Subject: Stabilised four-sensor camera for drone builders

We supply camera payloads to drone builders, whose customers inspect power lines and search for missing people. They need one three-axis gimbal camera with a 30x zoom camera, a 640 x 512 thermal imager, a wide-angle camera and a 1200 m laser rangefinder. We expect 800 a year. It is a premium product: picture quality comes before price, though not at any price.

It must pan without end, look from straight down to 20 degrees above the horizon, stay level while the aircraft rolls 40 degrees either way, and follow at 90 degrees a second. In every attitude it must stay inside a cylinder 220 mm across and 240 mm deep below our mounting face, and weigh no more than 1.1 kg.

The aircraft offers four M3 screws on a 60 mm square, passing through 17.5 mm of plate and standoffs. Its leads end in a 4-way Pico-Lock plug (1.5 mm pitch) for power and a 6-way PicoBlade plug (1.25 mm pitch) for data. Supply is nominally 24 V, but packs range from 11 to 25.2 V. Average draw should be 9 W.

Rotors shake the mount at 80 Hz and above; no more than a fifth of that may reach the cameras. Hard landings reach 5 g. Flights are in dry weather, from -10 to 50 °C, and IP40 is enough.

Crews swap cameras in the field without tools, often with the aircraft live. The coupling must not rattle or open by accident. They also change a microSD card without opening the camera.

# The design

**What the picture asks for**

At full zoom the smallest angle shows: 0.1 degree of play moves the aim by 175 mm at 100 m. So no joint or coupling may have free play, and the structure is sized for stiffness. The strength case is 5 g. The motors need torque mainly for acceleration and leftover imbalance, provided that the camera pod is balanced.

I take 0.1 s to reach 100 degrees a second, which is 17.5 rad/s².

**Order of the axes**

Yaw comes first, because it must turn without end. A slanted arm then leads behind the pod to the roll motor, and a yoke holds the pod on both sides for pitch.

The alternative is a single pitch hub. A pod of about 0.48 kg would hang some 55 mm from the far one of two bearings only 6.3 mm apart: 4.7 N x 55 / 6.3 = 41 N on the near one at rest. One arm would also twist under it, and roll would need a counterweight. The yoke shares the weight and is symmetrical about roll.

Roll crosses both other axes. Pitch lies 12 mm ahead of yaw, so the pod's 0.48 kg x 12 mm offsets part of the arm and roll motor behind. A 32 g brass weight slides on a tie rod to trim the pod.

**Drives without gears**

Gears would multiply torque but add backlash. The torque needed is small, so each joint has a frameless motor acting directly:

- Yaw: about 0.0017 kg m² x 17.5 = 0.03 N m; the motor gives 0.06 continuously.
- Roll: about 0.001 x 17.5 = 0.018 N m, against 0.04.
- Pitch: 0.48 / 12 x (0.076² + 0.095²) x 17.5 = 0.010 N m, against 0.04.

Two flanged ball bearings sit in each motor. A wave washer preloads them, and retaining compound on the inner rings cures under that load, which takes out the play. The idle pitch bearing floats on its pivot, so the yoke and pod cannot jam it.

Under vertical load, roll carries the worst overhang: 6.2 N x 72 mm / 7.3 mm = 61 N on the near bearing, or about 305 N at 5 g. A 10 x 15 x 4 bearing has a static rating near 0.4 kN. I use 10 x 19 x 5, near 0.8 kN, and set the far one 2 mm further out.

A ring magnet on each preload nut gives the angle to a chip on the driver board behind the motor.

**Arm, yoke and pod**

Arm and yoke are 7075, milled from all sides. At 800 a year casting dies are hard to repay, and the bearing registers need milling anyway. The arm is 21 x 8 mm with only a 5 x 3 mm cable channel, since a deeper one would cost twisting stiffness. I estimate 56 N/mm sideways at the pod: √(56,000 / 0.63) / 2π = 47 Hz.

The pod shell is a 78 mm length of 6063 extrusion, 94 x 76 mm outside once its sides are milled. Its thick sides become the pitch bosses. The yoke's hubs stand 107 mm apart and the bosses measure 106 mm, so the empty shell slides in and both pivots go in from inside. Milled 6061 caps close the ends. All four sensors are screwed to one milled plate, the thermal camera on spacers, so that they look the same way, and the inertial board sits there too.

**Keeping rotor shake out**

Four hollow silicone balls carry the gimbal between two spiders of 4 mm 5052 sheet. Silicone stays soft at -10 °C. Upright balls would let side shake rock a pod hanging 115 mm below them. I lean them 35 degrees, so that their axes meet about 2 mm below the roll axis.

I estimate a sag of 1.4 mm, hence √(9810 / 1.4) / 2π = 13 Hz. At 80 Hz the undamped share passed on is 1 / ((80 / 13)² - 1) = 3%. Acetal plugs keep the lower necks from folding out of their eyes. Silicone alone would still hold the camera over people, so two 1 mm steel cords join the spiders, with an eye and an M2 screw at each end. Each hangs in an open loop 36 mm long and goes taut only when the lower spider has dropped √(36² - 9.2²) - 12.2 = 23 mm; at 5 g the balls give about 5 x 1.4 = 7 mm. I estimate that both loops add less than 0.5 N/mm to the balls' 6, which leaves the share at 3%. One cord breaks near 0.5 kN; whether they catch a falling camera is to be tested.

**Changing cameras on a live aircraft**

A threaded ring takes several turns and needs separate alignment. A bayonet takes 60 degrees, and one wide claw and uneven spacing let it enter only one way. Ramps draw the claws up against a 60 N wave spring. About 0.85 kg hangs there, so it takes roughly 7 g to lift the joint straight up. A latch tooth with 8 degree flanks wedges into its notch and removes turning play.

The button stands 1.2 mm proud of its guard and must go in about 2 mm to free the tooth, so a flat object leaning on it does not open the coupling. Its spring gives 4 N at first and 9 N at full stroke.

Spring contacts run on gold arcs. A switch powers them only in the last 4 degrees of turn, so open pins are dead, and they wipe under power only over those 4 degrees.

**Twelve ways through an endless joint**

A motor bus takes four wires: supply, ground and CAN. The pod takes eight: supply, ground, four for Ethernet and two serial. That fills a 12-way capsule slip ring of 8 mm, which fits the yaw shaft's 10 mm bore.

From there the cables run down the arm, through the roll shaft, along the yoke and in through the pitch pivots. The 7 mm bores pass the largest plug, 6.2 x 1.8 mm. With all motors at peak the supply carries 3.6 A, behind a 5 A fuse.

The zoom camera's 2.5 W leaves through a 7 x 16 mm pad, 2.7 mm thick when squeezed: 0.0027 / (5 x 0.000112) x 2.5 = 12 K to the rear cap.

**How the rest is made**

The release socket, collar, yaw housing and thick covers are milled 6061. Shafts and nuts are turned. Thin covers are laser-cut 5052. Pads, gasket and grommets are cut from sheet. Motors, bearings, slip ring, sensors, video processor and safety cords are bought.

**Building and opening it**

The yaw joint is closed first, then roll, then pitch round the empty shell. The sensors, on their plate and front cap, slide in from the front on four tie rods. The rear cap carries the electronics. Its leads have loops, so they are plugged with the cap beside the open pod. Covers follow, and the damper is coupled last.

For service, four screws open the pod and screwed covers reach the roll and pitch drivers. The card sits behind a silicone plug in the top groove.

**Check against the brief**

- Envelope: met. The damper's pull tails reach 197 mm across, of 220 allowed; the pod's lowest corner, tilted up and rolled, comes at most 144 + √(47² + 53² + 27²) = 220 mm below the mounting face, or 227 while the balls give 7 mm at 5 g, of 240.
- Mass: met on estimate. I budgeted 870 g; the pieces add up to about 950 g, which leaves 150 g up to the limit for cables and the boards' components. To be weighed.
- Travel: met by the joints; what the aircraft hides has to be worked out. Endless yaw, ±45 degrees roll, -130 to +60 degrees pitch. Sideways, the aircraft's roll uses up pitch travel: with only -90 to +25 degrees, the camera would reach no higher than 15 degrees below the horizon when the aircraft rolls 40 degrees toward the side in view. So pitch travels from 90 + 40 = 130 degrees down to 20 + 40 = 60 up, and the arc for its stop pin ends 10 degrees further out each way. If the 24 mm of harness through the idle pivot took all 130 degrees (2.27 rad), its skin would slant by 0.9 x 2.27 / 24 = 0.085, or 5 degrees; how long the cables bear that is to be tested. At 60 degrees up, the zoom camera's line of sight passes the height of the mounting face about 104 mm from the yaw axis, and any part of the aircraft in its way there hides the view.
- Speed: 100 degrees a second by the torques above; to be tested. They leave out yaw's imbalance: with the aircraft rolled 40 degrees, the 0.03 N m to spare holds 7.6 N no more than 0.03 / (7.6 x 0.64) = 0.006 m off the axis. The real offset has to be worked out. Below about 14 V, peak torque falls, to 1.5 times the continuous value at 11 V.
- Vibration: to be tested. The arm's mode near 47 Hz lies below rotor speed but limits how hard the controller can work. A heavier arm would raise it.
- Landing at 5 g: to be drop-tested. Straight down, the roll bearings hold as worked above. Sideways, yaw is worse: 38 N x 90 mm / 6.3 mm = 540 N on its near bearing, close to a static rating near 0.6 kN. Before release its far bearing must move out, as roll's did: 2 mm more gives 38 x 92 / 8.3 = 420 N.
- Power: missed with everything on. The sensors and processor take 7.9 W, and the drivers' and controllers' electronics up to 1.7 W, before converter losses and motor current. So the main board has a load switch for each sensor and turns it off while unused. Inspection without thermal imager and rangefinder then takes 9.6 - 2 = 7.6 W, and a search without zoom camera and rangefinder 9.6 - 3.5 = 6.1 W, which leaves at least 1.4 W for those. Whether a real flight averages 9 W is to be tested. Whether crews can do without those sensors is still to be asked; if not, processor or cameras must draw less.
- IP40: to be tested. Moving joints have 0.5 mm gaps. Nothing keeps rain out.
- -10 to 50 °C: to be tested, above all the processor at 50 °C.
- Mounting and tool-free release: met. The 22 mm screws take 17.5 mm of stack, a 0.5 mm washer and 4 mm of thread, on a 60 mm square; release takes 9 N on the button and a 60 degree turn.
- Plugs and card: openings are drawn for both plugs and the card, but their sockets aren't in the model yet, so the fit is to be tried.
- Airframe stack: on a much thinner one, the 22 mm screws must be shortened or they reach the lower spider.
- Coupling without rattle: to be tested. Spring and wedge take out the play at rest, but about 0.9 g sideways could tilt the claws off their ledges: 8.3 N x 100 mm for each g, against 68 N x 11 mm. Steady flight at 40 degrees of roll gives sin 40° = 0.64 g; gusts come on top. If the two together pass 0.9 g, the wave spring must be stronger, by 83 / 11 = 7.5 N for each further 0.1 g; what gusts add has to be worked out first. A 5 g landing sideways does lift the claws, but the rims, 0.1 mm apart, then meet and the latch still bars the turn, so the coupling stays shut. Wear of the contacts' thin gold is to be tested too.
- Price: not costed.

Without power the axes go limp, since there are no brakes. That saves mass but stays open: the buyer has to say whether crews can handle it so, or it needs a transport lock.

design.py (build123d, millimetres) builds the pieces and their assembly, and ends with product, the parts list, where each made piece names the folder of its shop programs. Its other words: bodies: what moves as one, the first standing still; joins: how the copies of a body hold; joints: a tree, each at 0 in the pose drawn; stops: copies that meet at the end of a range; springs: their two ends; cables: drawn only; order: each copy with the way it comes from, and how far; show: about six seconds of the product at work; stands: false if it is held, hung or bolted down; mounted: what a wall, door or bench holds; part_of: the larger machine; yearly: how many are made in a year; spec: the ratings, loads, sizes and flows of such a product; drives: what moves each axis; tools: tool points with their payload; tolerances: datums, sizes and fits that matter, by piece. Part 1 of 3:

FILE: design.py
"""Three-axis gimbal pod with zoom camera, thermal imager, wide-angle camera and laser rangefinder."""

import math
from collections import namedtuple

from build123d import *


# ---------------------------------------------------------------- axes
# The lenses look along -y. Heights count from the roll axis, which crosses the yaw axis.
HANG = 38  # roll axis over the pod's underside
PITCH_Y = -12  # the pitch axis lies ahead of the yaw axis
YAW_Z, ROLL_Y, PITCH_X = 89.5, 60.5, 45.8  # floors of the three rotor cups
ROLL_RANGE, PITCH_RANGE = (-45, 45), (-130, 60)  # looking sideways, pitch also makes up for 40 degrees of the aircraft's roll
ROLL_STOPS, PITCH_STOPS = (-52, 52), (-140, 70)  # hard stops

# ---------------------------------------------------------------- joints
# Sizes of the pitch, roll and yaw joints
# Yoke and pod overhang the roll joint: its bearings are stouter, and the far one stands higher by "rise"
Joint = namedtuple("Joint", "shaft bore thread washer bearing width rim rim_h tube stator rotor pilot flange bolts screws pin pin_r rise")
SMALL = Joint(shaft=10, bore=7, thread=9, washer=12.4, bearing=15, width=4, rim=16.5, rim_h=0.8, tube=17, stator=28, rotor=33,
              pilot=13, flange=24, bolts=18, screws=(30, 150, 270), pin=2, pin_r=17.8, rise=0)
STOUT = Joint(shaft=10, bore=7, thread=9, washer=14.4, bearing=19, width=5, rim=21, rim_h=1, tube=21, stator=31, rotor=36,
              pilot=15, flange=27, bolts=21, screws=(45, 135, 225, 315), pin=1.5, pin_r=19.1, rise=2)
LARGE = Joint(shaft=15, bore=10, thread=12, washer=17.9, bearing=21, width=4, rim=22.5, rim_h=0.8, tube=23, stator=35, rotor=40,
              pilot=18.5, flange=29, bolts=24, screws=(30, 150, 270), pin=None, pin_r=None, rise=0)
# Heights over a rotor cup's floor; from BEARING_TOP on they go up by a joint's rise
FLOOR_T, FLANGE_T, FLANGE_WAY = 2, 2, 6
ROTOR_AT, ROTOR_H, AIR_GAP, MAGNET_T = 1.2, 6, 0.3, 1.2
STACK_AT, STACK_H, COIL_H, SLOTS, POLES = 1.7, 5, 1.2, 12, 14
SEAM_AT, SEAM, DISC_AT, EAR_T = 7.2, 0.5, 8.4, 1.5
BEARING_AT, BEARING_TOP = 0.7, 11
NUT_H, NUT_PITCH, NUT_RIM, NUT_SLOT, RELIEF_W, RELIEF_DEPTH = 2.8, 0.5, 0.8, (1.5, 0.6), 1.1, 0.35
ENCODER_D, YAW_ENCODER_D, SENSOR_R = 20.5, 22.5, 11  # ring magnets, and the chip over their rims in a field of 30 to 100 mT
BOARD_AT, BOARD_T = 15.4, 1
SEAT_BORE, ROOM_D, CARRIER_D, WELL_D, DRIVER_D, DRIVER_HOLE = 28.5, 37, 36.4, 22.4, 35, 9
CARRIER_SCREW_R, CARRIER_ANGLES = 16.3, (60, 180, 300)
POST_R, POST_D, POST_ANGLES = 15, 3.6, (90, 270)
LEAD_R, LEAD_D, LEAD_ANGLE = 12.4, 2.6, 150  # the motor's leads rise through a hole in the carrier and a slot in the board
STOP_PLAY, STOP_DEPTH = 0.15, 1.5
NOTCH_R, NOTCH_W, WAY_W = 13.5, 6, 8  # cable notch in a driver board; mouth of a cable channel
SLIT_W, SLIT_ANGLE = 2, 28  # lets a driver board come off the harness
BOSS_R, BOSS_ANGLES, BOSS_D = 16, (114, 246), 3.4  # cover screws round a hub
RUN, SLIP, GLUE, LEAD_IN, CUTTER_R = 0.04, 0.01, 0.05, 0.3, 1.6  # plays off a shaft; entry chamfer; milled corners
RETAIN, PRESS = 0.02, 0.02  # play for retaining compound; interference of a pressed pin
EDGE = 0.4  # chamfer on the edges of drum, arm and yoke
SLIP_RING_D, SLIP_RING_AT, SLIP_STUB_D, SLIP_STUB_AT, SLIP_SCREW_R = 8, 4.5, 5, 0.5, 7
SOFT_T, SQUEEZE, GROMMET_SLIT = 2, 0.4, 0.3  # pieces of silicone sheet are so much larger than their holes
# Wires of AWG 28 for the supply and AWG 32 for signals; the bus has four, the pod's harness eight
POWER_WIRE, SIGNAL_WIRE, BUS_D, HARNESS_D, RIBBON_T = 0.6, 0.45, 1.5, 1.8, 0.3

# ---------------------------------------------------------------- damper
UPPER_Z, LOWER_Z, SPIDER_T = 144, 126.6, 4  # top faces of the spiders
LEG_W, LEG_ANGLE, LEG_BEND_R, LEGS = 8.5, 35, 5, (45, 135, 225, 315)
EYE_D, EYE_RECESS, EYE_RECESS_H = 16.4, 13.5, 2.4
BALL_R, BALL_Z, BALL_D, BALL_H = 82, 115, 21, 12.4
EYE_HOLE, BALL_FLANGE, BALL_FLANGE_H, BALL_WALL, BALL_BORE = 8.5, 13.2, 2, 2, 5.5
PLUG_D, PLUG_BARB, PLUG_HEAD, PLUG_HEAD_H, PLUG_NOSE = 5.8, 7, 8, 0.6, 1.4  # closes a ball's bore
TAIL_D, TAIL_TIP_D, TAIL_TIP_H, TAIL_END = 5.6, 7, 2, 24.5
MOUNT_SQUARE, FRAME_BAR, MOUNT_SCREW_L = 60, 6, 22  # the screws pass 17.5 of the airframe's plate and standoffs
RING_OD, RING_ID = 54, 44
CORD_D, CORD_EYE, CORD_EYE_T, CORD_RUN = 1, 4.4, 1.2, 6  # safety cords: an open loop between two eyes
CORD_X, CORD_LOW_Y = 13, 20.8  # the eyes lie on the lower spider's ring and under the upper one's frame, clear of the plugs

# ---------------------------------------------------------------- quick release; heights from the socket's lower face
SOCKET_Z, SOCKET_D, SOCKET_EDGE = 115.2, 44, 0.6
SOCKET_H = LOWER_Z - SPIDER_T - SOCKET_Z
LUG_R, LUG_W, EAR_H = 25, 6.4, 2
SPIGOT_D, SPIGOT_PLAY, SPIGOT_BORE, SPIGOT_H = 32, 0.05, 26, 4.6
CLAW_D, CLAW_AT, CLAW_H, BAYONET_TURN = 36.6, 2, 2, 60
CLAWS = ((26, 34), (140, 24), (268, 24))  # middle and width in degrees; the wide one is the key
CLAW_ROOM, RAMP_ANGLE, RAMP_H, RAMP_END = 5, 11, 0.7, 17  # each ledge is full height so many degrees past its claw's entry
WAVE_D, WAVE_FLOOR = (37.4, 41.2), -1.3  # the wave spring that the ramps draw the claws up against
DOT_ANGLE, DOT_D, DOT_DEPTH = -70, 1, 0.3
GUARD_X, GUARD_W, GUARD_BACK, HOOD_T = -24, 16, -19.8, 1.5
BUTTON_X, BUTTON_T, BUTTON_W, BUTTON_Z, BUTTON_PLAY, BUTTON_TRAVEL = -25.2, 2, 9.6, (3.5, 9.6), 0.3, 2.3
SKIRT_W, SKIRT_Z = 4.4, 1.3  # under the button and flush with the guard; it takes the spring
BAR_W, BAR_Z, BAR_PLAY, CHEEK_X = 5, (5, 7.3), 0.04, -12
STOP_X, STOP_W = (-11.7, -10.2), 8  # keeps the latch in when the gimbal is off
TOOTH_X, TOOTH_W, TOOTH_Z, TOOTH_TAPER, CAM_R = (-14.8, -12.8), 4.4, 2.9, 8, 15.4  # the tooth wedges in its notch
SPRING_D, SPRING_WIRE, SPRING_COILS, SPRING_Z, SPRING_SEAT_X, SPRING_FREE = 3, 0.4, 6, 2.8, -16.7, 8.4
CAP_T, BOX_W, BOX_TOP, BOX_WALL, BOX_EDGE, CAP_SCREW_R = 1.5, 22, 19.3, 1.2, 0.5, 19.3
WINDOW_W, WINDOW_Z, WINDOW_DEPTH, WINDOW_R = 11.2, (13.6, 18.1), 0.8, 0.8
PLUG_WAYS = ((10.6, 16.2), (10.2, 17.6))  # width and top, for a Molex Pico-Lock 1.5 plug, 4 ways, and a Molex PicoBlade plug, 6 ways
PORT_WALL = 2  # over the board the walls close up to the sockets' mouths
SOCKET_BOARD_Z, SOCKET_BOARD_W, SOCKET_SCREW_X = 12.8, 19, 7.6
CONTACT_Z, CONTACT_D, CONTACT_PITCH, CONTACT_ROWS, CONTACT_SCREW_R, CONTACT_SCREWS = 0.4, 25, 2, 9, 10.4, (60, 240)
COLLAR_Z, COLLAR_TOP, COLLAR_EDGE, COLLAR_LUG_TOP = -5.9, -0.1, 0.6, -2.2
COLLAR_FLOOR, COLLAR_HOLLOW = (-6.9, -4.9), -2.6
COLLAR_WAY, COLLAR_WAY_D, SLIP_ANGLE = (8.7, 4.4), 6.2, 135  # hole for the yaw driver's cable and its plug

# ---------------------------------------------------------------- yaw drum and arm
DRUM_D, DRUM_Z, HOUSING_LUG_H, HOUSING_ROOM = 43, (82.5, 95), 5.3, 39
ARM_W, ARM_T, ARM_ANGLE, ARM_TOP, KNEE_Y, ARM_BACK = 21, 8, 35, 93, 36.5, 76
KNEE_R, KNEE_INNER_R, FOOT_R, NECK_R = 9, 7, 10, 3
ROLL_D, ROLL_COVER_H, ROLL_COVER_EDGE = 42, 6, 3
ROLL_COVER_WAY, COIL_ROOM = (19.7, 3), 35  # length and depth of the cover's cable pocket; room for the roll motor's coils
CUP_ROOM, CUP_WAY_END, CUP_WAY_W, KNEE_WAY_W, KNEE_WAY_Z, FOOT_WAY_END = 38, 24.5, 9, 7, (84, 89), 38
CHANNEL_W, CHANNEL_DEPTH, CHANNEL = 5, 3, (6.5, 70)  # from the knee's corner down the arm's back; small, as the arm is twisted
ARM_COVER_W, ARM_COVER_FROM, ARM_SCREW_X, ARM_SCREWS_AT = 18.6, 5, 7.2, (16, 58)
YAW_COVER_D, YAW_COVER_W, YAW_COVER_END, YAW_COVER_T, YAW_COVER_EDGE, YAW_SPIGOT_H = 41, 19, 27, 1.2, 0.6, 2
YAW_GROOVE_X, YAW_GROOVE_L, YAW_GROOVE_W, YAW_GROOVE_DEPTH = -4.8, 26, 1.6, 0.4
COVER_T, COVER_PLAY = 1, 0.15

# ---------------------------------------------------------------- yoke; y from the pitch axis
YOKE_W, YOKE_H, HUB_D, HUB_NECK_R = 134.5, 19.5, 40, 6
YOKE_BEND_Y, YOKE_ANGLE, YOKE_BACK, YOKE_FRONT, YOKE_CORNER_R = 31, 18, 78.5, 67, 6
YOKE_INNER_BEND_Y, YOKE_INNER_ANGLE, YOKE_INNER_R = 36, 11, 7
SIDE_COVER_INSET, SIDE_COVER_L, SIDE_SCREW = 1.1, 44.5, (25.5, 6)
HUB_WAY_END, SIDE_WAY_W, SIDE_WAY_DEPTH, SIDE_WAY, CROSS_WAY_Y = 46, 15, 7, (8, 43.3), (68.7, 72.7)
BRIDGE_POCKET_X, BRIDGE_FLOOR, BRIDGE_SCREW = (23, 45), 68.5, (34, 6.6)
FRONT_ROOM, FRONT_WAY_X, FRONT_WAY_W, FRONT_SCREW_Z = 37.6, 27.5, 6, 16.5

# ---------------------------------------------------------------- pod; y from the pitch axis
POD_W, POD_H, POD_CHAMFER, POD_CORNER_R, SHELL_WALL, WALL = 94, 76, 11, 4, 1.5, 1.2
GROOVE_W, GROOVE_DEPTH = 33, 1.8
FACE_Y, CHIN_Y, SHELL_Y, REAR_Y = -42, -36.7, (-31.5, 46.5), 53
STEP_Z, SEAM_EDGE, FRONT_EDGE, REAR_EDGE = -2.7, 0.3, 0.6, 1.5
BAND_W, BAND_DEPTH, BAND_MIDDLE, BANDS = 8, 0.6, 7, (-28, -14, 14, 28)
BOSS_FOOT_R, WALL_PAD = 2, 17
LIP_SEAT, LIP_INSET, LIP_T, LIP_H, CAP_CORNER_R = 1.2, 1.3, 1.3, 1.5, 2.1  # the lips' seats are milled in the shell
ZOOM, RANGER, WIDE, THERMAL = (-19, -7.6), (31.3, 14.7), (5, 23.4), (24.8, -20.2)  # x and z of the four lenses
BEZEL_D, BEZEL_BORE, BEZEL_H, BEZEL_SEAT, BEZEL_FOOT_R, GLASS_D, GLASS_CLEAR = 48.8, 45, 1.3, 1.2, 2.5, 42, 40
PAD_H, PAD_X, PAD_Z, PAD_R = 1.2, (-6.8, 44.9), (-0.4, 32.4), 30.5
RANGER_RING_D, RANGER_BORE, RANGER_RING_H, RANGER_RING_L, RANGER_CLEAR = 27.6, 24.5, 1.4, 6, 20
RANGER_LOBE_D, RANGER_LOBE_ANGLE, RANGER_TUBES = 22.6, 38, ((9, 3.8), (-7.3, 7.2))  # tubes: height and bore
WIDE_RING_D, WIDE_BORE, WIDE_RING_H, WIDE_CLEAR, THERMAL_BORE = 13.6, 12, 2.3, 10.4, 21
# Inside the pod
RODS, ROD_L, POST_OD = ((-33, 32.4), (33, 32.4), (41.3, -23), (-33, -32.4)), 70, 6
DOWELS, DOWEL_D = ((-41.3, 23), (3, -30.4)), 2.5
CARRIER_Y, CARRIER_T, SPACER_L = -28, 2, 8  # the rods end 1 short of the rear cap, so that both caps clamp the shell
SENSOR_Y = CARRIER_Y + CARRIER_T
CARRIER_WINDOWS = ((4, 17, -5, 13), (-22.5, -15.5, 17, 31), (-37, -30, 15, 27))
ZOOM_SCREWS, THERMAL_SCREWS, RANGER_SCREWS, WIDE_SCREWS = (17, 18), (10.5, 10.5), (8.5, 11.5), (6, 6)
ZOOM_BARREL, THERMAL_BARREL, RANGER_BARREL, WIDE_BARREL = 40, 24, 22, 9.6
IMU, IMU_SIZE, IMU_SCREW_X, IMU_LIFT = (-19, 24), (20, 12), 7.5, 1.5
MAIN_Y, MAIN_X, MAIN_Z, MAIN_SCREWS = 43.6, (-30, 14), (-21, 33), ((-24.5, -17.5), (-25, 25.5), (10.5, 26.5), (-10, -17.5))
MODULE_Y, MODULE_X, MODULE_Z, MODULE_SCREWS = 47.6, (-4, 36), (-25, 14), ((31, -21.5), (31, 10.5))
MODULE_CHIP, MODULE_CHIP_W, MODULE_PLUG = (16, -5.5), 18, (5, -5)
THERMAL_PAD_T, THERMAL_PAD_R, GASKET_D = 1.5, 1, 27
SINK, SINK_SIZE, SINK_PAD_T, SINK_GAP = (-34.5, -17), (7, 16), 3.5, 2.7  # boss and pad that take the zoom camera's heat to the rear cap
CARD_TOP, CARD_TONGUE, CARD_W, CARD_SLOT = 35.3, 16.4, 20.2, 3.1  # microSD, 15 x 11 x 1: when it is locked, its end lies level with the groove's floor
CARD_PLUG_T, CARD_PLUG_X, CARD_BARB, CARD_TAB, CARD_ANCHOR_X, CARD_NOTCH_W = 3, (-14.2, 13.8), 0.5, (2.6, 0.7), -12.6, 1.6
ROD_AF, TRIM_X, TRIM_Z, TRIM_Y, TRIM_CUT = 4, (-43.5, -27), (20, 35.8), (5, 23), 8.4  # the trim weight slides on the first rod
RIBBON_X, RIBBON_ZS = 24, (-17, -6, 5)  # the module's sockets for the thermal, zoom and wide-angle cameras

# ---------------------------------------------------------------- sockets on the boards: middle of the mouth, and the way it faces
Socket = namedtuple("Socket", "x y angle")
BUS_IN, BUS_OUT, PHASES = Socket(5, 7.5, -35), Socket(-5.5, 0, 0), Socket(-13.9, 2.8, 90)
POWER_PORT, DATA_PORT = Socket(0, -SOCKET_BOARD_W / 2 + 0.8, -90), Socket(0, SOCKET_BOARD_W / 2 - 0.8, 90)
OUTLET_R, OUTLETS = 9.2, {"yaw bus": 15, "roll bus": 105, "pod data": 195, "pod supply": 285}  # under the contact board, facing its rim
MAIN_SUPPLY, MAIN_DATA, MAIN_INERTIAL = [Socket(MAIN_X[0] + 0.7, z, 180) for z in (-5.4, 1.8, 15)]
MAIN_BUS, MAIN_RANGER = [Socket(MAIN_X[1] - 0.7, z, 0) for z in (8.5, 17)]
IMU_SOCKET, IMU_SOCKET_H = Socket(0, -3, 90), 4.3
LOW_PLUG, HIGH_PLUG = 0.8, 1.5  # how far the wires lie over the board in JST ACH and SUR plugs, and in SH plugs

# ---------------------------------------------------------------- holes
X, Y, Z = Vector(1, 0, 0), Vector(0, 1, 0), Vector(0, 0, 1)
THREAD_PITCH = {1.6: 0.35, 2: 0.4, 3: 0.5}
CLEARANCE = {1.6: 1.8, 2: 2.3}
HEAD_D = {1.6: 3, 2: 4.5}  # countersunk heads
DRILL_POINT = 0.3  # length of a 118 degree point, in diameters
Holes = namedtuple("Holes", "at out d depth kind sink blind")


def tapped(at, out, d, depth, blind=True):
    return Holes([Vector(p) for p in at], Vector(out), d, depth, "tap", 0, blind)


def cleared(at, out, screw, depth, sunk=False):
    return Holes([Vector(p) for p in at], Vector(out), CLEARANCE[screw], depth, "drill", HEAD_D[screw] if sunk else 0, False)


def drilled(at, out, d, depth, kind="drill", blind=False):
    return Holes([Vector(p) for p in at], Vector(out), d, depth, kind, 0, blind)


def pilot(holes):
    """Diameter and depth of the drill that goes ahead of a tap or reamer."""
    if holes.kind == "tap":
        return holes.d - THREAD_PITCH[holes.d], holes.depth + 2 * THREAD_PITCH[holes.d]
    return (round(holes.d - 0.2, 1), holes.depth + 0.6 * holes.blind) if holes.kind == "ream" else (holes.d, holes.depth)


def turned(*profile):
    """A solid of revolution about z, from (diameter, height) corners."""
    with BuildPart() as part:
        with BuildSketch(Plane.XZ):
            Polygon(*[(d / 2, z) for d, z in dict.fromkeys(profile)], align=None)
        revolve(axis=Axis.Z)
    return part.part


def drill(*groups):
    """Cuts groups of holes into the part that is being built."""
    for holes in groups:
        core, deep = pilot(holes)
        mouth = [(holes.sink, 0), (holes.d, (holes.d - holes.sink) / 2)] if holes.sink else [(holes.d, 0)]
        foot = [(core, -holes.depth), (core, -deep), (0, -deep - DRILL_POINT * core)] if holes.blind else [(0, -holes.depth)]
        cutter = turned((0, 0), *mouth, (holes.d, -holes.depth), *foot)
        with Locations(*[Plane(p, z_dir=holes.out) for p in holes.at]):
            add(cutter, mode=Mode.SUBTRACT)


# ---------------------------------------------------------------- drawing aids
def polar(r, angle):
    return r * math.cos(math.radians(angle)), r * math.sin(math.radians(angle))


def tan(angle):
    return math.tan(math.radians(angle))


def ring(r, angles, z, plane=Plane.XY):
    return [plane.from_local_coords((*polar(r, angle), z)) for angle in angles]


def at_y(y):
    """A sketch plane across the pod: x and z, seen from the front."""
    return Plane.XZ.offset(-y)


def across(points, y):
    return [(x, y, z) for x, z in points]


def corners_of(centre, half, diagonal=False):
    signs = ((-1, -1), (1, 1)) if diagonal else ((-1, -1), (1, -1), (1, 1), (-1, 1))
    return [(centre[0] + i * half[0], centre[1] + k * half[1]) for i, k in signs]


def span(x0, x1, y0, y1, r=0, mode=Mode.ADD):
    """A rectangle between two pairs of limits."""
    with Locations(((x0 + x1) / 2, (y0 + y1) / 2)):
        size = abs(x1 - x0), abs(y1 - y0)
        RectangleRounded(*size, r, mode=mode) if r else Rectangle(*size, mode=mode)


def disc(d, *places, mode=Mode.ADD):
    with Locations(*(places or [(0, 0)])):
        Circle(d / 2, mode=mode)


def corners(sketch, outer):
    """The sharp outer or inner corners of a sketch."""
    found = []
    for face in sketch.faces():
        for vertex in face.vertices():
            point = Vector(vertex)
            ways = [edge % 0 if (edge @ 0 - point).length < 1e-5 else -(edge % 1) for edge in face.edges()
                    if not edge.is_closed and min((edge @ 0 - point).length, (edge @ 1 - point).length) < 1e-5]
            if len(ways) == 2 and (ways[0] + ways[1]).length > 0.05 and face.is_inside(point + (ways[0] + ways[1]).normalized() * 0.02) == outer:
                found.append(vertex)
    return found


def round_off(r):
    """Leaves of the sketch that is being built what a cutter of radius r can reach."""
    offset(amount=-r)
    offset(amount=r)


def near(shape, *points):
    return [shape.vertices().sort_by_distance(Vector(p))[0] for p in points]


def sector(inner, outer, start, end, r=0):
    """Part of a ring between two radii and two angles, with corners of radius r."""
    with BuildSketch() as sketch:
        with BuildLine():
            for radius in (inner, outer):
                CenterArc((0, 0), radius, start, end - start)
            for angle in (start, end):
                Line(polar(inner, angle), polar(outer, angle))
        make_face()
        if r:
            fillet(sketch.vertices(), r)
    return sketch.sketch


def prism(sketch, plane, start, end, mode=Mode.ADD):
    """Extrudes a sketch between two heights over a plane, into the part that is being built."""
    extrude(plane.offset(start) * sketch, amount=end - start, dir=plane.z_dir, mode=mode)


def bevelled(sketch, plane, start, end):
    """A prism with the edges of its end chamfered."""
    with BuildPart() as part:
        prism(sketch, plane, start, end)
        chamfer(part.faces().sort_by(Axis(plane.origin, plane.z_dir * (end - start)))[-1].edges(), EDGE)
    return part.part


def tube(outer, inner, start, end):
    return turned((inner, start), (outer, start), (outer, end), (inner, end))


# Each joint's frame: z along the axis from the rotor's side to the stator's, x toward the cable channel
YAW = Plane((0, 0, YAW_Z), x_dir=Y, z_dir=Z)
ROLL = Plane((0, ROLL_Y, 0), x_dir=Z, z_dir=Y)
ROLL_IN_YOKE = Plane((0, ROLL_Y - PITCH_Y, 0), x_dir=Z, z_dir=Y)
PITCH = Plane((PITCH_X, 0, 0), x_dir=Y, z_dir=X)
IDLE = Plane((-PITCH_X, 0, 0), x_dir=Y, z_dir=-X)


# ================================================================ damper
LEG_WAY = Vector(polar(1, -LEG_ANGLE)[0], 0, polar(1, -LEG_ANGLE)[1])
BALL_AXIS = LEG_WAY.cross(Y)
BALL_PLANE = Plane((BALL_R, 0, BALL_Z), x_dir=LEG_WAY, z_dir=BALL_AXIS)
BEND_SETBACK = (LEG_BEND_R + SPIDER_T) * tan(LEG_ANGLE / 2)
MOUNT_HOLES = tapped(ring(MOUNT_SQUARE / math.sqrt(2), LEGS, 0), Z, 3, SPIDER_T, blind=False)
SOCKET_SCREW_HOLES = cleared(ring(LUG_R, LEGS, 0), Z, 2, SPIDER_T)
CORD_HIGH_HOLES = tapped([(side * CORD_X, side * MOUNT_SQUARE / 2, -SPIDER_T) for side in (1, -1)], -Z, 2, SPIDER_T, blind=False)
CORD_LOW_HOLES = tapped([(side * CORD_X, side * CORD_LOW_Y, 0) for side in (1, -1)], Z, 2, SPIDER_T, blind=False)


def leg_sizes(upper):
    """Radius at which a leg begins to bend, and its straight length from the bend to the eye."""
    eye = BALL_PLANE.from_local_coords((0, 0, BALL_H / 2 + SPIDER_T if upper else -BALL_H / 2))
    length = (eye.Z - (UPPER_Z if upper else LOWER_Z)) / LEG_WAY.Z
    return eye.X - length * LEG_WAY.X - BEND_SETBACK, length - BEND_SETBACK


def leg_end(length):
    with BuildSketch() as end:
        span(0, length, -LEG_W / 2, LEG_W / 2)
        disc(EYE_D, (length, 0))
        fillet(corners(end, outer=False), 4)
    return end.sketch


def spider_middle(upper):
    with BuildSketch() as middle:
        with PolarLocations(0, 2, LEGS[0], 180):
            Rectangle(2 * leg_sizes(upper)[0], LEG_W)
        if upper:
            Rectangle(MOUNT_SQUARE + FRAME_BAR, MOUNT_SQUARE + FRAME_BAR)
            fillet(corners(middle, outer=False), 8)
            RectangleRounded(MOUNT_SQUARE - FRAME_BAR, MOUNT_SQUARE - FRAME_BAR, 4, mode=Mode.SUBTRACT)
        else:
            disc(RING_OD)
            fillet(corners(middle, outer=False), 6)
            disc(RING_ID, mode=Mode.SUBTRACT)
            span(-RING_OD, 0, -GUARD_W / 2 - 0.3, GUARD_W / 2 + 0.3, mode=Mode.SUBTRACT)  # open round the release button
    return middle.sketch


def eye_plane(upper, angle=0):
    """The outer face of an eye, where the ball's flange goes in; from the spider's top face."""
    side = 1 if upper else -1
    centre = BALL_PLANE.from_local_coords((0, 0, side * (BALL_H / 2 + SPIDER_T))) - Z * (UPPER_Z if upper else LOWER_Z)
    return Plane(*[way.rotate(Axis.Z, angle) for way in (centre, LEG_WAY, BALL_AXIS * side)])


def spider(upper):
    start, length = leg_sizes(upper)
    bend = Axis((start, 0, -SPIDER_T - LEG_BEND_R), Y)
    with BuildPart() as leg:
        with BuildSketch(Plane.YZ.offset(start)):
            span(-LEG_W / 2, LEG_W / 2, -SPIDER_T, 0)
        revolve(axis=bend, revolution_arc=LEG_ANGLE)
        prism(leg_end(length), Plane(bend.position + BALL_AXIS * (LEG_BEND_R + SPIDER_T), x_dir=LEG_WAY, z_dir=BALL_AXIS), -SPIDER_T, 0)
        with Locations(eye_plane(upper)):
            CounterBoreHole(EYE_HOLE / 2, EYE_RECESS / 2, EYE_RECESS_H, SPIDER_T)
    with BuildPart() as part:
        prism(spider_middle(upper), Plane.XY, -SPIDER_T, 0)
        with PolarLocations(0, len(LEGS), LEGS[0]):
            add(leg.part)
        drill(*((MOUNT_HOLES, CORD_HIGH_HOLES) if upper else (SOCKET_SCREW_HOLES, CORD_LOW_HOLES)))
    return part.part


def make_upper_spider():
    return spider(upper=True)


def make_lower_spider():
    return spider(upper=False)


NECK_END = BALL_H / 2 + SPIDER_T - EYE_RECESS_H
BALL_END, BALL_ROOF = NECK_END + BALL_FLANGE_H, BALL_H / 2 - BALL_WALL
PLUG_PROFILE = [(PLUG_HEAD, -BALL_END), (PLUG_HEAD, PLUG_HEAD_H - BALL_END), (PLUG_D, PLUG_HEAD_H - BALL_END), (PLUG_D, -BALL_ROOF),
                (PLUG_BARB, -BALL_ROOF), (PLUG_BARB, 0.3 - BALL_ROOF), (BALL_BORE - 1, PLUG_NOSE - BALL_ROOF)]


def ball_core():
    """The hollow of a ball, with the bore that the mould's core is stripped through."""
    with BuildPart() as core:
        with BuildSketch(Plane.XZ) as half:
            with BuildLine():
                waist = ThreePointArc((BALL_FLANGE / 2, BALL_H / 2), (BALL_D / 2, 0), (BALL_FLANGE / 2, -BALL_H / 2), mode=Mode.PRIVATE)
            disc(2 * (waist.radius - BALL_WALL), waist.arc_center)
            span(0, waist.arc_center.X, -BALL_ROOF, BALL_ROOF)
            span(0, BALL_D, -BALL_ROOF, BALL_ROOF, mode=Mode.INTERSECT)
            span(0, BALL_BORE / 2, -BALL_END, 0)
            span(0, PLUG_HEAD / 2, -BALL_END, PLUG_HEAD_H - BALL_END)
        revolve(axis=Axis.Z)
    return core.part


def make_damper_ball():  # Shore A 50: 2 N/mm along its axis; on four of them the gimbal sags 1.4 and swings at 13 Hz
    seat, neck, flange, tip = BALL_H / 2, EYE_HOLE / 2, BALL_FLANGE / 2, TAIL_END - TAIL_TIP_H
    with BuildPart() as ball:
        with BuildSketch(Plane.XZ) as half:
            with BuildLine():
                Polyline((flange, -seat), (neck, -seat), (neck, -NECK_END), (flange, -NECK_END), (flange, -BALL_END), (0, -BALL_END), (0, TAIL_END),
                         (TAIL_TIP_D / 2 - 0.6, TAIL_END), (TAIL_TIP_D / 2, tip), (TAIL_D / 2, tip), (TAIL_D / 2, BALL_END), (flange, BALL_END),
                         (flange, NECK_END), (neck, NECK_END), (neck, seat), (flange, seat))
                ThreePointArc((flange, seat), (BALL_D / 2, 0), (flange, -seat))
            make_face()
            fillet(near(half, (flange, BALL_END), (flange, -BALL_END), (TAIL_D / 2, BALL_END), (TAIL_TIP_D / 2 - 0.6, TAIL_END)), 0.8)
        revolve(axis=Axis.Z)
        add(ball_core(), mode=Mode.SUBTRACT)
    return ball.part


def make_damper_plug():  # goes in after the ball, whose neck can then no longer fold and slip out of its eye
    return turned((0, -BALL_END), *PLUG_PROFILE, (0, PLUG_NOSE - BALL_ROOF))


def make_safety_cord():  # in the lower spider's frame; holds the gimbal if the balls tear
    eyes = [Vector(CORD_X, CORD_LOW_Y, CORD_EYE_T / 2), Vector(CORD_X, MOUNT_SQUARE / 2, UPPER_Z - SPIDER_T - LOWER_Z - CORD_EYE_T / 2)]
    low, high = [eye + X * CORD_RUN for eye in eyes]
    with BuildPart() as cord:
        with BuildSketch(*[Plane(eye, x_dir=Y, z_dir=X) for eye in eyes]):
            disc(CORD_D)
        extrude(amount=CORD_RUN)
        with BuildSketch(Plane(high, x_dir=Y, z_dir=X)):
            disc(CORD_D)
        revolve(axis=Axis((low + high) * 0.5, (high - low).cross(X)), revolution_arc=180)
        with Locations(*eyes):
            add(tube(CORD_EYE, 0, -CORD_EYE_T / 2, CORD_EYE_T / 2))
            add(tube(CLEARANCE[2], 0, -CORD_EYE_T, CORD_EYE_T), mode=Mode.SUBTRACT)
    return cord.part


# ================================================================ quick release
CAP_SCREWS = ring(CAP_SCREW_R, (60, 300), SOCKET_H)
SOCKET_EAR_HOLES = tapped(ring(LUG_R, LEGS, SOCKET_H), Z, 2, EAR_H, blind=False)
SOCKET_CAP_HOLES = tapped(CAP_SCREWS, Z, 1.6, 3.2)
CAP_HOLES = cleared([p + Z * CAP_T for p in CAP_SCREWS], Z, 1.6, CAP_T, sunk=True)
CAP_BOARD_HOLES = tapped([(x, 0, SOCKET_BOARD_Z + BOARD_T) for x in (-SOCKET_SCREW_X, SOCKET_SCREW_X)], -Z, 1.6, 3.5)
COLLAR_LUG_HOLES = cleared(ring(LUG_R, LEGS, COLLAR_LUG_TOP), Z, 2, COLLAR_LUG_TOP - COLLAR_Z, sunk=True)
COLLAR_BOARD_HOLES = tapped(ring(CONTACT_SCREW_R, CONTACT_SCREWS, CONTACT_Z), Z, 1.6, 3.5)
COLLAR_RING_HOLES = tapped(ring(SLIP_SCREW_R, (SLIP_ANGLE, SLIP_ANGLE + 180), COLLAR_FLOOR[1]), Z, 1.6, COLLAR_FLOOR[1] - COLLAR_FLOOR[0], blind=False)
BUTTON_STOP_X, SPRING_FITTED = BUTTON_X + BUTTON_T + BUTTON_TRAVEL, SPRING_SEAT_X - BUTTON_X - BUTTON_T
RECESS_W, GUARD_TOP = BUTTON_W + 2 * BUTTON_PLAY, SOCKET_H + SPIDER_T
CHEEK_Z, GUIDE_FLOOR, NOTCH_FLOOR = BAR_Z[0], BAR_Z[0] - 0.05, TOOTH_Z - 0.3
SPRING_HOLE = drilled([(BUTTON_STOP_X, 0, SPRING_Z)], -X, SPRING_D + 0.2, SPRING_SEAT_X - BUTTON_STOP_X, "flat")


def dot(d, angle, z):
    """A mark that shows how the bayonet stands."""
    return drilled(ring(d / 2, [angle], z), (*polar(1, angle), 0), DOT_D, DOT_DEPTH, blind=True)


SOCKET_DOT = dot(SOCKET_D, DOT_ANGLE, 2.4)
COLLAR_DOTS = [dot(DRUM_D, angle, -2.4) for angle in (DOT_ANGLE, DOT_ANGLE + BAYONET_TURN)]


def lugged(d):
    """A drum's outline with its four screw lugs."""
    with BuildSketch() as outline:
        disc(d)
        with PolarLocations(0, 2, LEGS[0], 180):
            SlotCenterToCenter(2 * LUG_R, LUG_W)
        fillet(corners(outline, outer=False), 2.1)
    return outline.sketch


def claw_way(middle, width, turn):
    """Where a claw enters the socket, or its way with all the turn."""
    entry, spare = middle - BAYONET_TURN, width / 2 + CLAW_ROOM
    return sector(SPIGOT_D / 2 - 3, CLAW_D / 2 + 0.4, entry - spare, entry + turn + spare, CUTTER_R)


def claw_ways(turn):
    with BuildSketch() as ways:
        disc(SPIGOT_D + SPIGOT_PLAY)
        for claw in CLAWS:
            add(claw_way(*claw, turn))
    return ways.sketch


def ramp_top(middle, width):
    """The angle at which a ledge's ramp ends."""
    return middle - BAYONET_TURN + width / 2 + RAMP_END


def ledge_ramp(middle, width):
    """What is cut from the start of a ledge, so that its claw climbs it."""
    top = ramp_top(middle, width)
    with BuildPart() as ramp:
        with BuildSketch(Plane((0, 0, CLAW_AT), x_dir=(*polar(1, top - 90), 0), z_dir=(*polar(1, top + 180), 0))):
            Polygon((0, 0), (CLAW_D / 4, 0), (CLAW_D / 4, -RAMP_H), (RAMP_H / tan(RAMP_ANGLE), -RAMP_H), align=None)
        extrude(amount=-CLAW_D)
        prism(claw_way(middle, width, BAYONET_TURN), Plane.XY, 0, CLAW_AT, Mode.INTERSECT)
    return ramp.part


def cheek_room():
    """The socket's bore above the spigot, where two cheeks lengthen the latch's guide."""
    side = CLAWS[1][0] + CLAWS[1][1] / 2 + CLAW_ROOM  # in line with the end of a claw's way
    with BuildSketch() as room:
        add(claw_ways(BAYONET_TURN))
        Polygon((CHEEK_X, CHEEK_X * tan(side)), polar(SOCKET_D, side), polar(SOCKET_D, -side), (CHEEK_X, -CHEEK_X * tan(side)), align=None, mode=Mode.SUBTRACT)
        fillet(near(room, polar(CLAW_D / 2, -side)), CUTTER_R)
    return room.sketch


def button_outline(play):
    """Button and skirt, seen from outside."""
    with BuildSketch() as outline:
        span(-BUTTON_W / 2 - play, BUTTON_W / 2 + play, BUTTON_Z[0] - play, 2 * SOCKET_H)
        span(-SKIRT_W / 2 - play, SKIRT_W / 2 + play, SKIRT_Z - play, BUTTON_Z[0])
        fillet(corners(outline, outer=True), 0.8)
    return outline.sketch


def make_release_socket():
    bore = SPIGOT_D + SPIGOT_PLAY
    with BuildPart() as socket:
        add(turned((0, 0), (SOCKET_D - 2 * SOCKET_EDGE, 0), (SOCKET_D, SOCKET_EDGE), (SOCKET_D, SOCKET_H), (0, SOCKET_H)))
        prism(lugged(SOCKET_D), Plane.XY, SOCKET_H - EAR_H, SOCKET_H)
        with BuildSketch():
            span(GUARD_X, GUARD_BACK, -GUARD_W / 2, GUARD_W / 2, 1)
        extrude(amount=GUARD_TOP)
        prism(claw_ways(0), Plane.XY, 0, CLAW_AT, Mode.SUBTRACT)
        prism(claw_ways(BAYONET_TURN), Plane.XY, CLAW_AT, CHEEK_Z, Mode.SUBTRACT)
        prism(cheek_room(), Plane.XY, CHEEK_Z, SOCKET_H, Mode.SUBTRACT)
        for claw in CLAWS:
            add(ledge_ramp(*claw), mode=Mode.SUBTRACT)
        add(turned((0, 0), (bore + 2 * LEAD_IN, 0), (bore, LEAD_IN), (0, LEAD_IN)), mode=Mode.SUBTRACT)
        prism(button_outline(BUTTON_PLAY), Plane.YZ, GUARD_X, BUTTON_STOP_X, Mode.SUBTRACT)
        with BuildSketch(Plane.XY.offset(GUIDE_FLOOR)) as guide:  # the latch's guide
            span(GUARD_X - 3, BUTTON_STOP_X, -STOP_W / 2, STOP_W / 2)
            span(BUTTON_STOP_X, CHEEK_X, -(BAR_W + BAR_PLAY) / 2, (BAR_W + BAR_PLAY) / 2)
            span(CHEEK_X, 0, -STOP_W / 2, STOP_W / 2)
            fillet(corners(guide, outer=False), 0.9)
        extrude(amount=2 * SOCKET_H, mode=Mode.SUBTRACT)
        with BuildSketch(Plane.XY.offset(SOCKET_H)):  # open for the cap's hood
            span(GUARD_X, GUARD_BACK, -RECESS_W / 2, RECESS_W / 2)
        extrude(amount=SPIDER_T, mode=Mode.SUBTRACT)
        drill(SOCKET_EAR_HOLES, SOCKET_CAP_HOLES, SPRING_HOLE, SOCKET_DOT)
    return socket.part


def wedge(start, end):
    """The outline of the latch's tooth, and of its notch, between two places along x."""
    half = [(x, TOOTH_W / 2 + (x - TOOTH_X[0]) * tan(TOOTH_TAPER)) for x in (start, end)]
    Polygon(*[(x, -y) for x, y in half], *reversed(half), align=None)


def make_release_latch():
    back = BUTTON_X + BUTTON_T
    with BuildPart() as latch:
        with BuildSketch(Plane.XY.offset(BUTTON_Z[0])):
            span(BUTTON_X, back, -BUTTON_W / 2, BUTTON_W / 2, 0.8)
        extrude(amount=BUTTON_Z[1] - BUTTON_Z[0])
        with BuildSketch(Plane.XY.offset(SKIRT_Z)):
            span(GUARD_X, back, -SKIRT_W / 2, SKIRT_W / 2)
        extrude(amount=BUTTON_Z[0] - SKIRT_Z)
        with BuildSketch(Plane.XY.offset(BAR_Z[0])) as bar:
            span(back - 1, back, -STOP_W / 2, STOP_W / 2)
            span(back, STOP_X[0], -BAR_W / 2, BAR_W / 2)
            span(*STOP_X, -STOP_W / 2, STOP_W / 2)
            fillet(corners(bar, outer=False), 0.8)
        extrude(amount=BAR_Z[1] - BAR_Z[0])
        with BuildSketch(Plane.XY.offset(TOOTH_Z)) as tooth:
            wedge(*TOOTH_X)
            fillet(tooth.vertices().group_by(Axis.X)[0], 0.4)
        extrude(amount=BAR_Z[0] - TOOTH_Z)
    return latch.part


def make_latch_spring():  # the room that its coils fill when fitted
    return tube(SPRING_D, SPRING_D - 2 * SPRING_WIRE, 0, SPRING_FITTED)


def make_connector_cap():
    inner = BOX_W - 2 * BOX_WALL
    with BuildPart() as cap:
        with BuildSketch(Plane.XY.offset(SOCKET_H)):
            disc(RING_ID - 0.6)
            span(-RING_ID, GUARD_BACK + 0.2, -RING_ID, RING_ID, mode=Mode.SUBTRACT)
        extrude(amount=CAP_T)
        with BuildSketch(Plane.XY.offset(SOCKET_H)):
            RectangleRounded(BOX_W, BOX_W, 3)
        extrude(amount=BOX_TOP - SOCKET_H)
        chamfer(cap.edges().group_by(Axis.Z)[-1], BOX_EDGE)
        with BuildSketch(Plane.XZ):  # the hood, which closes the guard over the button
            span(GUARD_X, GUARD_BACK + 0.2 + HOOD_T, GUARD_TOP - HOOD_T, GUARD_TOP)
            span(GUARD_BACK + 0.2, GUARD_BACK + 0.2 + HOOD_T, SOCKET_H, GUARD_TOP)
        extrude(amount=RECESS_W / 2 - COVER_PLAY, both=True)
        with BuildSketch(Plane.XY.offset(SOCKET_H)):
            RectangleRounded(inner, inner, 2.1)
        extrude(amount=SOCKET_BOARD_Z + BOARD_T - SOCKET_H, mode=Mode.SUBTRACT)
        with BuildSketch(Plane.XY.offset(SOCKET_H)) as room:  # over the board, between its two bosses
            RectangleRounded(inner, BOX_W - 2 * PORT_WALL, 2.1)
            with Locations((-inner / 2, 0), (inner / 2, 0)):
                SlotCenterToCenter(inner - 2 * SOCKET_SCREW_X, POST_D, mode=Mode.SUBTRACT)
            fillet(corners(room, outer=True), CUTTER_R)
        extrude(amount=BOX_TOP - COVER_T - SOCKET_H, mode=Mode.SUBTRACT)
        for side, (width, top) in zip((1, -1), PLUG_WAYS):  # power in front; data behind
            wall = Plane.XZ.offset(side * BOX_W / 2)
            with BuildSketch(wall):
                span(-WINDOW_W / 2, WINDOW_W / 2, *WINDOW_Z, WINDOW_R)
            extrude(amount=-side * WINDOW_DEPTH, mode=Mode.SUBTRACT)
            with BuildSketch(wall):
                span(-width / 2, width / 2, WINDOW_Z[0], top, WINDOW_R)
            extrude(amount=-side * PORT_WALL, mode=Mode.SUBTRACT)
        drill(CAP_HOLES, CAP_BOARD_HOLES)
    return cap.part


def latch_ways():
    """The notch that the tooth locks in; the gap where it enters, and the cam that pushes it back as the collar turns."""
    inner, outer = SPIGOT_BORE / 2, SPIGOT_D / 2
    entry, half = 180 + BAYONET_TURN, math.degrees(math.asin((BAR_W / 2 + 0.5) / CAM_R))
    tangent = entry - half - math.degrees(math.acos(inner / CAM_R))
    with BuildSketch() as ways:
        wedge(-outer - 1, 1 - inner)
        with Locations(Location((0, 0), entry)):
            span(0, outer + 1, -BAR_W / 2 - 0.5, BAR_W / 2 + 0.5)
        Polygon((0, 0), polar(inner, tangent), polar(CAM_R, entry - half), align=None)
    return ways.sketch


def make_release_collar():
    top, floor, pilot_d = COLLAR_TOP, COLLAR_FLOOR[1], HOUSING_ROOM - RUN
    with BuildPart() as collar:
        add(turned((0, COLLAR_FLOOR[0]), (pilot_d - 2 * LEAD_IN, COLLAR_FLOOR[0]), (pilot_d, COLLAR_FLOOR[0] + LEAD_IN), (pilot_d, COLLAR_Z), (DRUM_D, COLLAR_Z),
                   (DRUM_D, top - COLLAR_EDGE), (DRUM_D - 2 * COLLAR_EDGE, top), (SPIGOT_D, top), (SPIGOT_D, SPIGOT_H), (0, SPIGOT_H)))
        prism(lugged(DRUM_D), Plane.XY, COLLAR_Z, COLLAR_LUG_TOP)
        add(tube(WAVE_D[1], WAVE_D[0] - 0.4, WAVE_FLOOR, top), mode=Mode.SUBTRACT)  # for the wave spring
        with BuildSketch(Plane.XY.offset(CLAW_AT)) as claws:
            disc(SPIGOT_D)
            for middle, width in CLAWS:
                add(sector(SPIGOT_D / 2 - 3, CLAW_D / 2, middle - width / 2, middle + width / 2))
            fillet(corners(claws, outer=False), CUTTER_R)
        extrude(amount=CLAW_H)
        add(tube(SPIGOT_BORE, 0, CONTACT_Z, SPIGOT_H), mode=Mode.SUBTRACT)
        prism(posted_room(SPIGOT_BORE, CONTACT_SCREW_R, angle=CONTACT_SCREWS[0]), Plane.XY, floor, CONTACT_Z, Mode.SUBTRACT)  # under the contact board
        prism(latch_ways(), Plane.XY, NOTCH_FLOOR, SPIGOT_H, Mode.SUBTRACT)
        with BuildSketch(Plane.XY.offset(floor)):  # for the slip ring and the yaw driver's plug
            disc(SLIP_RING_D + 0.2)
            disc(COLLAR_WAY_D, COLLAR_WAY)
        extrude(amount=COLLAR_FLOOR[0] - floor, mode=Mode.SUBTRACT)
        add(tube(HOUSING_ROOM - 2.4, SPIGOT_BORE + 2.4, COLLAR_FLOOR[0], COLLAR_HOLLOW), mode=Mode.SUBTRACT)  # lightening
        drill(COLLAR_LUG_HOLES, COLLAR_BOARD_HOLES, COLLAR_RING_HOLES, *COLLAR_DOTS)
    return collar.part


def make_bayonet_spring():  # the room that its waves fill; its gap lets it cling to the groove's outer wall
    return tube(WAVE_D[1], WAVE_D[0], WAVE_FLOOR, 0)


def board(outline, holes):
    with BuildPart() as part:
        with BuildSketch():
            add(outline)
            disc(CLEARANCE[1.6], *holes, mode=Mode.SUBTRACT)
        extrude(amount=BOARD_T)
    return part.part


def make_socket_board():
    with BuildSketch() as outline:
        RectangleRounded(SOCKET_BOARD_W, SOCKET_BOARD_W, 2)
    return board(outline.sketch, [(p.X, p.Y) for p in CAP_BOARD_HOLES.at])


def make_contact_board():
    with BuildSketch() as outline:
        disc(CONTACT_D)
    return board(outline.sketch, [(p.X, p.Y) for p in COLLAR_BOARD_HOLES.at])


def make_spring_contacts():  # two pins for each line, pressed in by 1
    height = SOCKET_BOARD_Z - CONTACT_Z - BOARD_T
    with BuildPart() as block:
        with BuildSketch(Plane.XY.offset(-height + 4)):
            Rectangle(2 * CONTACT_PITCH, CONTACT_ROWS * CONTACT_PITCH)
        extrude(amount=height - 4.4)
        for d, depth in ((1.3, height - 1.5), (0.8, height)):  # barrels and plungers
            with BuildSketch():
                with GridLocations(CONTACT_PITCH, CONTACT_PITCH, 2, CONTACT_ROWS):
                    Circle(d / 2)
            extrude(amount=-depth)
    return block.part


# ================================================================ joint parts, in a joint's frame
STACK_TOP, HOUSING_TOP = STACK_AT + STACK_H, SOCKET_Z + COLLAR_Z - YAW_Z
HOUSING_RIM, SLIP_FLANGE_AT = DRUM_Z[1] + SEAM - YAW_Z, SOCKET_Z + COLLAR_FLOOR[1] - YAW_Z
HOUSING_LUG_HOLES = tapped(ring(LUG_R, LEGS, HOUSING_TOP), Z, 2, HOUSING_LUG_H, blind=False)
Levels = namedtuple("Levels", "tube seat shoulder end board")


def levels(joint):
    """Heights of the bearing tube's two ends, of the shaft's shoulder and end, and of the driver board."""
    shoulder = BEARING_TOP + joint.rise
    return Levels(BEARING_AT + joint.rim_h, shoulder - joint.rim_h, shoulder, shoulder + NUT_H, BOARD_AT + joint.rise)


def post_holes(joint):
    return tapped(ring(POST_R, POST_ANGLES, levels(joint).board), Z, 1.6, 3.5)


def carrier_holes(joint):
    return cleared(ring(CARRIER_SCREW_R, CARRIER_ANGLES, levels(joint).seat + EAR_T), Z, 1.6, EAR_T, sunk=True)

def lead_hole(joint):
    seat = levels(joint).seat
    return drilled(ring(POST_R if joint is LARGE else LEAD_R, [LEAD_ANGLE], seat), Z, LEAD_D, seat - DISC_AT)


def flange_holes(joint):
    return tapped(ring(joint.bolts / 2, joint.screws, -FLOOR_T - FLANGE_T), -Z, 2, FLANGE_T, blind=False)


def cup_holes(joint, plane):
    return cleared(ring(joint.bolts / 2, joint.screws, 0, plane), plane.z_dir, 2, FLOOR_T, sunk=True)


def seat_holes(joint, plane):
    seat = levels(joint).seat
    return tapped(ring(CARRIER_SCREW_R, CARRIER_ANGLES, seat, plane), plane.z_dir, 1.6, seat - SEAM_AT - SEAM, blind=False)


def stop_hole(joint, plane):
    seat, (play, kind) = levels(joint).seat, (RETAIN, "ream") if joint.pin >= 2 else (GLUE, "drill")
    return drilled(ring(joint.pin_r, [0], seat, plane), plane.z_dir, joint.pin + play, seat - SEAM_AT - SEAM, kind)


def stop_room(joint):
    return joint.pin_r + joint.pin / 2 + STOP_PLAY


def rotor_cup(joint, plane, stops=None):
    """Cuts a rotor's seat, the shaft's pilot bore and the arc that the stop pin runs in."""
    with Locations(plane):
        add(turned((0, -FLOOR_T), (joint.pilot, -FLOOR_T), (joint.pilot, 0), (joint.rotor - 2, 0), (joint.rotor - 2, ROTOR_AT),
                   (joint.rotor + GLUE, ROTOR_AT), (joint.rotor + GLUE, SEAM_AT), (0, SEAM_AT)), mode=Mode.SUBTRACT)
    if stops:
        half = math.degrees(math.asin(joint.pin / 2 / joint.pin_r))
        prism(sector(joint.pin_r - 4, stop_room(joint), stops[0] - half, stops[1] + half, 0.8), plane, SEAM_AT - STOP_DEPTH, SEAM_AT, Mode.SUBTRACT)
    drill(cup_holes(joint, plane))


def stator_room(way, width, screws):
    """The room for a carrier and its board, between the cover's bosses, with a cable channel out to x = way."""
    with BuildSketch() as room:
        disc(ROOM_D)
        span(0, way, -width / 2, width / 2)
        with Locations(*[Location(polar(BOSS_R + 2, angle), angle) for angle in BOSS_ANGLES], *[Location((x, y + math.copysign(2, y)), 90) for x, y in screws]):
            SlotCenterToCenter(4, BOSS_D, mode=Mode.SUBTRACT)
        round_off(CUTTER_R)
    return room.sketch


def stator_seat(joint, plane, top, way, width, screws=()):
    seat = levels(joint).seat
    with Locations(plane):
        add(tube(SEAT_BORE, 0, SEAM_AT, seat), mode=Mode.SUBTRACT)
    prism(stator_room(way, width, screws), plane, seat, top, Mode.SUBTRACT)
    drill(seat_holes(joint, plane))


def notched(d):
    """A disc that clears the two cover bosses."""
    with BuildSketch() as outline:
        disc(d)
        disc(BOSS_D + 3.4, *[polar(BOSS_R + 1.2, angle) for angle in BOSS_ANGLES], mode=Mode.SUBTRACT)
    return outline.sketch


def bearing_tube(joint):
    """From the lower bearing's flange up to the disc: the stator's seat and its shoulder."""
    start, seat = levels(joint).tube, joint.tube - GLUE
    return [(seat - 0.4, start), (seat, start + 0.2), (seat, STACK_TOP), (joint.tube + 1, STACK_TOP), (joint.tube + 1, DISC_AT)]


def bearing_bore(joint):
    at, bore = levels(joint), joint.bearing + RETAIN
    return [(bore + 0.4, at.seat), (bore, at.seat - 0.2), (bore, at.tube + 0.2), (bore + 0.4, at.tube)]


def carrier_outside(joint):
    register = SEAT_BORE - RUN
    return [*bearing_tube(joint), (register - 2 * LEAD_IN, DISC_AT), (register, DISC_AT + LEAD_IN), (register, levels(joint).seat)]


def stator_carrier(joint):
    at = levels(joint)
    with BuildPart() as carrier:
        add(turned(*carrier_outside(joint), *bearing_bore(joint)))
        with BuildSketch(Plane.XY.offset(at.seat)):
            add(notched(CARRIER_D))
            disc(WELL_D, mode=Mode.SUBTRACT)
            disc(LEAD_D + 2, polar(LEAD_R, LEAD_ANGLE), mode=Mode.SUBTRACT)
        extrude(amount=EAR_T)
        with BuildSketch(Plane.XY.offset(at.seat)):
            disc(POST_D, *[polar(POST_R, angle) for angle in POST_ANGLES])
        extrude(amount=at.board - at.seat)
        drill(carrier_holes(joint), post_holes(joint), lead_hole(joint))
    return carrier.part


def make_stator_carrier():
    return stator_carrier(SMALL)


def make_roll_carrier():
    return stator_carrier(STOUT)


def posted_room(d, post_r, corner=CUTTER_R, angle=POST_ANGLES[0]):
    """A round room with two screw posts that are tied to its wall."""
    with BuildSketch() as room:
        disc(d)
        with PolarLocations(d / 2, 2, angle):
            SlotCenterToCenter(d - 2 * post_r, POST_D, mode=Mode.SUBTRACT)
        round_off(corner)
    return room.sketch


def make_yaw_housing():
    rim, skirt, seat = HOUSING_RIM, LARGE.rotor + 0.8, levels(LARGE).seat
    with BuildPart() as housing:
        add(turned(*bearing_tube(LARGE), (skirt, DISC_AT), (skirt, rim), (DRUM_D - 2 * EDGE, rim), (DRUM_D, rim + EDGE), (DRUM_D, HOUSING_TOP),
                   (0, HOUSING_TOP), (0, seat), *bearing_bore(LARGE)))
        prism(lugged(DRUM_D), Plane.XY, HOUSING_TOP - HOUSING_LUG_H, HOUSING_TOP)
        add(tube(HOUSING_ROOM, 0, BOARD_AT, HOUSING_TOP), mode=Mode.SUBTRACT)
        prism(posted_room(HOUSING_ROOM, POST_R), Plane.XY, seat, BOARD_AT, Mode.SUBTRACT)
        drill(HOUSING_LUG_HOLES, post_holes(LARGE), lead_hole(LARGE))
    return housing.part


def shaft_outside(joint, threaded):
    """From the flange up: pilot, the wave washer's face, the bearings' seat, and the nut's shoulder and thread."""
    at, pilot_d, seat = levels(joint), joint.pilot - RUN, joint.shaft - (RETAIN if threaded else SLIP)
    foot = [(joint.flange, -FLOOR_T - FLANGE_T), (joint.flange, -FLOOR_T), (pilot_d, -FLOOR_T), (pilot_d, -LEAD_IN), (pilot_d - 2 * LEAD_IN, 0), (seat, 0)]
    if not threaded:
        return [*foot, (seat, at.shoulder + 0.6), (seat - 0.8, at.shoulder + 1)]
    return [*foot, (seat, at.shoulder - 0.15), (seat - 0.3, at.shoulder), (joint.thread, at.shoulder), (joint.thread, at.end - 0.3), (joint.thread - 0.6, at.end)]


def shaft_inside(joint, end):
    foot, bore = -FLOOR_T - FLANGE_T, joint.bore
    return [(bore + 0.4, end), (bore, end - 0.2), (bore, foot + 1), (bore + 2, foot)]


def hollow_shaft(joint, threaded=True):
    outside, shoulder = shaft_outside(joint, threaded), levels(joint).shoulder
    with BuildPart() as shaft:
        add(turned(*outside, *shaft_inside(joint, outside[-1][1])))
        if threaded:
            add(tube(joint.shaft, joint.thread - 2 * RELIEF_DEPTH, shoulder, shoulder + RELIEF_W), mode=Mode.SUBTRACT)
        drill(flange_holes(joint))
    return shaft.part


def make_yaw_shaft():
    return hollow_shaft(LARGE)


def make_roll_shaft():  # the cables turn out of its bore in a slot across the flange
    with BuildPart() as shaft:
        add(hollow_shaft(STOUT))
        with BuildSketch(Plane.XY.offset(-FLOOR_T)):
            Rectangle(FLANGE_WAY, 2 * STOUT.flange)
        extrude(amount=-FLANGE_T, mode=Mode.SUBTRACT)
    return shaft.part


def make_motor_shaft():
    return hollow_shaft(SMALL)


def make_idle_pivot():
    return hollow_shaft(SMALL, threaded=False)


# A nut is tightened on its shaft's shoulder and carries the far bearing; the wave washer under the near one then sets the preload
def nut_outside(joint):
    rim, seat = joint.shaft + 2.2, joint.thread + 2 - GLUE
    return [(rim, 0), (rim, NUT_RIM), (seat, NUT_RIM), (seat, NUT_H)]


def shaft_nut(joint):
    with BuildPart() as nut:
        add(turned((joint.thread, 0), *nut_outside(joint), (joint.thread, NUT_H)))
        with Locations((0, 0, NUT_H)):
            Box(2 * joint.shaft, NUT_SLOT[0], 2 * NUT_SLOT[1], mode=Mode.SUBTRACT)  # for a pin key
    return nut.part


def make_yaw_preload_nut():
    return shaft_nut(LARGE)


def make_preload_nut():
    return shaft_nut(SMALL)


def make_encoder_magnet(joint):
    return tube(YAW_ENCODER_D if joint is LARGE else ENCODER_D, joint.thread + 2, NUT_RIM, NUT_H)


def make_wave_washer(joint):  # the room that its waves fill
    return tube(joint.washer, joint.shaft + 0.1, 0, BEARING_AT)


def raceway(joint, play):
    """Where the two rings meet: the row of balls stands out from the inner ring."""
    middle, row = (joint.shaft + joint.bearing) / 2 + play, joint.width / 2
    return [(middle, 0), (middle, row - 0.8), (middle + 1, row - 0.3), (middle + 1, row + 0.3), (middle, row + 0.8), (middle, joint.width)]


def make_inner_ring(joint):  # ISO 15 series 67 and 68; the flange's side lies on z = 0
    return turned((joint.shaft, 0), *raceway(joint, -0.02), (joint.shaft, joint.width))


def make_outer_ring(joint):
    return turned(*raceway(joint, 0), (joint.bearing, joint.width), (joint.bearing, joint.rim_h), (joint.rim, joint.rim_h), (joint.rim, 0))


def make_stator_stack(joint):
    with BuildPart() as stack:
        with BuildSketch(Plane.XY.offset(STACK_AT)):
            disc(joint.stator)
            with PolarLocations(joint.stator / 2, SLOTS, 180 / SLOTS):
                Rectangle(3, 1.4, mode=Mode.SUBTRACT)  # slot mouths
            disc(joint.stator - 1.4, mode=Mode.SUBTRACT)
            with PolarLocations(0, SLOTS // 2, 0, 180):
                Rectangle(joint.stator - 1, 1.8)  # teeth
            disc(joint.tube + 2.8)
            disc(joint.tube, mode=Mode.SUBTRACT)
        extrude(amount=STACK_H)
    return stack.part


def make_windings(joint):
    inner, outer = joint.tube / 2 + 1.7, joint.stator / 2 - 1
    with BuildPart() as coil:
        with BuildSketch(Plane.YZ.offset(inner)):
            span(-2.3, 2.3, STACK_AT - COIL_H, STACK_TOP + COIL_H, 1.5)
            span(-0.9, 0.9, STACK_AT, STACK_TOP, mode=Mode.SUBTRACT)
        extrude(amount=outer - inner)
    with BuildPart() as windings:
        with PolarLocations(0, SLOTS):
            add(coil.part)
        add(tube(2 * inner + 1.2, 2 * inner - 0.6, STACK_TOP + 0.2, STACK_TOP + 0.9))  # the wires that link the coils
    return windings.part


def make_lead_sleeve():  # round the three leads, from the lower end of their hole
    return tube(LEAD_D + 0.2, 2, -0.3, 3.7)


def make_rotor(joint):
    face = joint.stator / 2 + AIR_GAP
    with BuildPart() as rotor:
        with BuildSketch(Plane.XY.offset(ROTOR_AT)):
            disc(joint.rotor)
            disc(2 * (face + MAGNET_T), mode=Mode.SUBTRACT)
            with PolarLocations(0, POLES):
                add(sector(face, face + MAGNET_T + 0.1, -150 / POLES, 150 / POLES))
        extrude(amount=ROTOR_H)
    return rotor.part
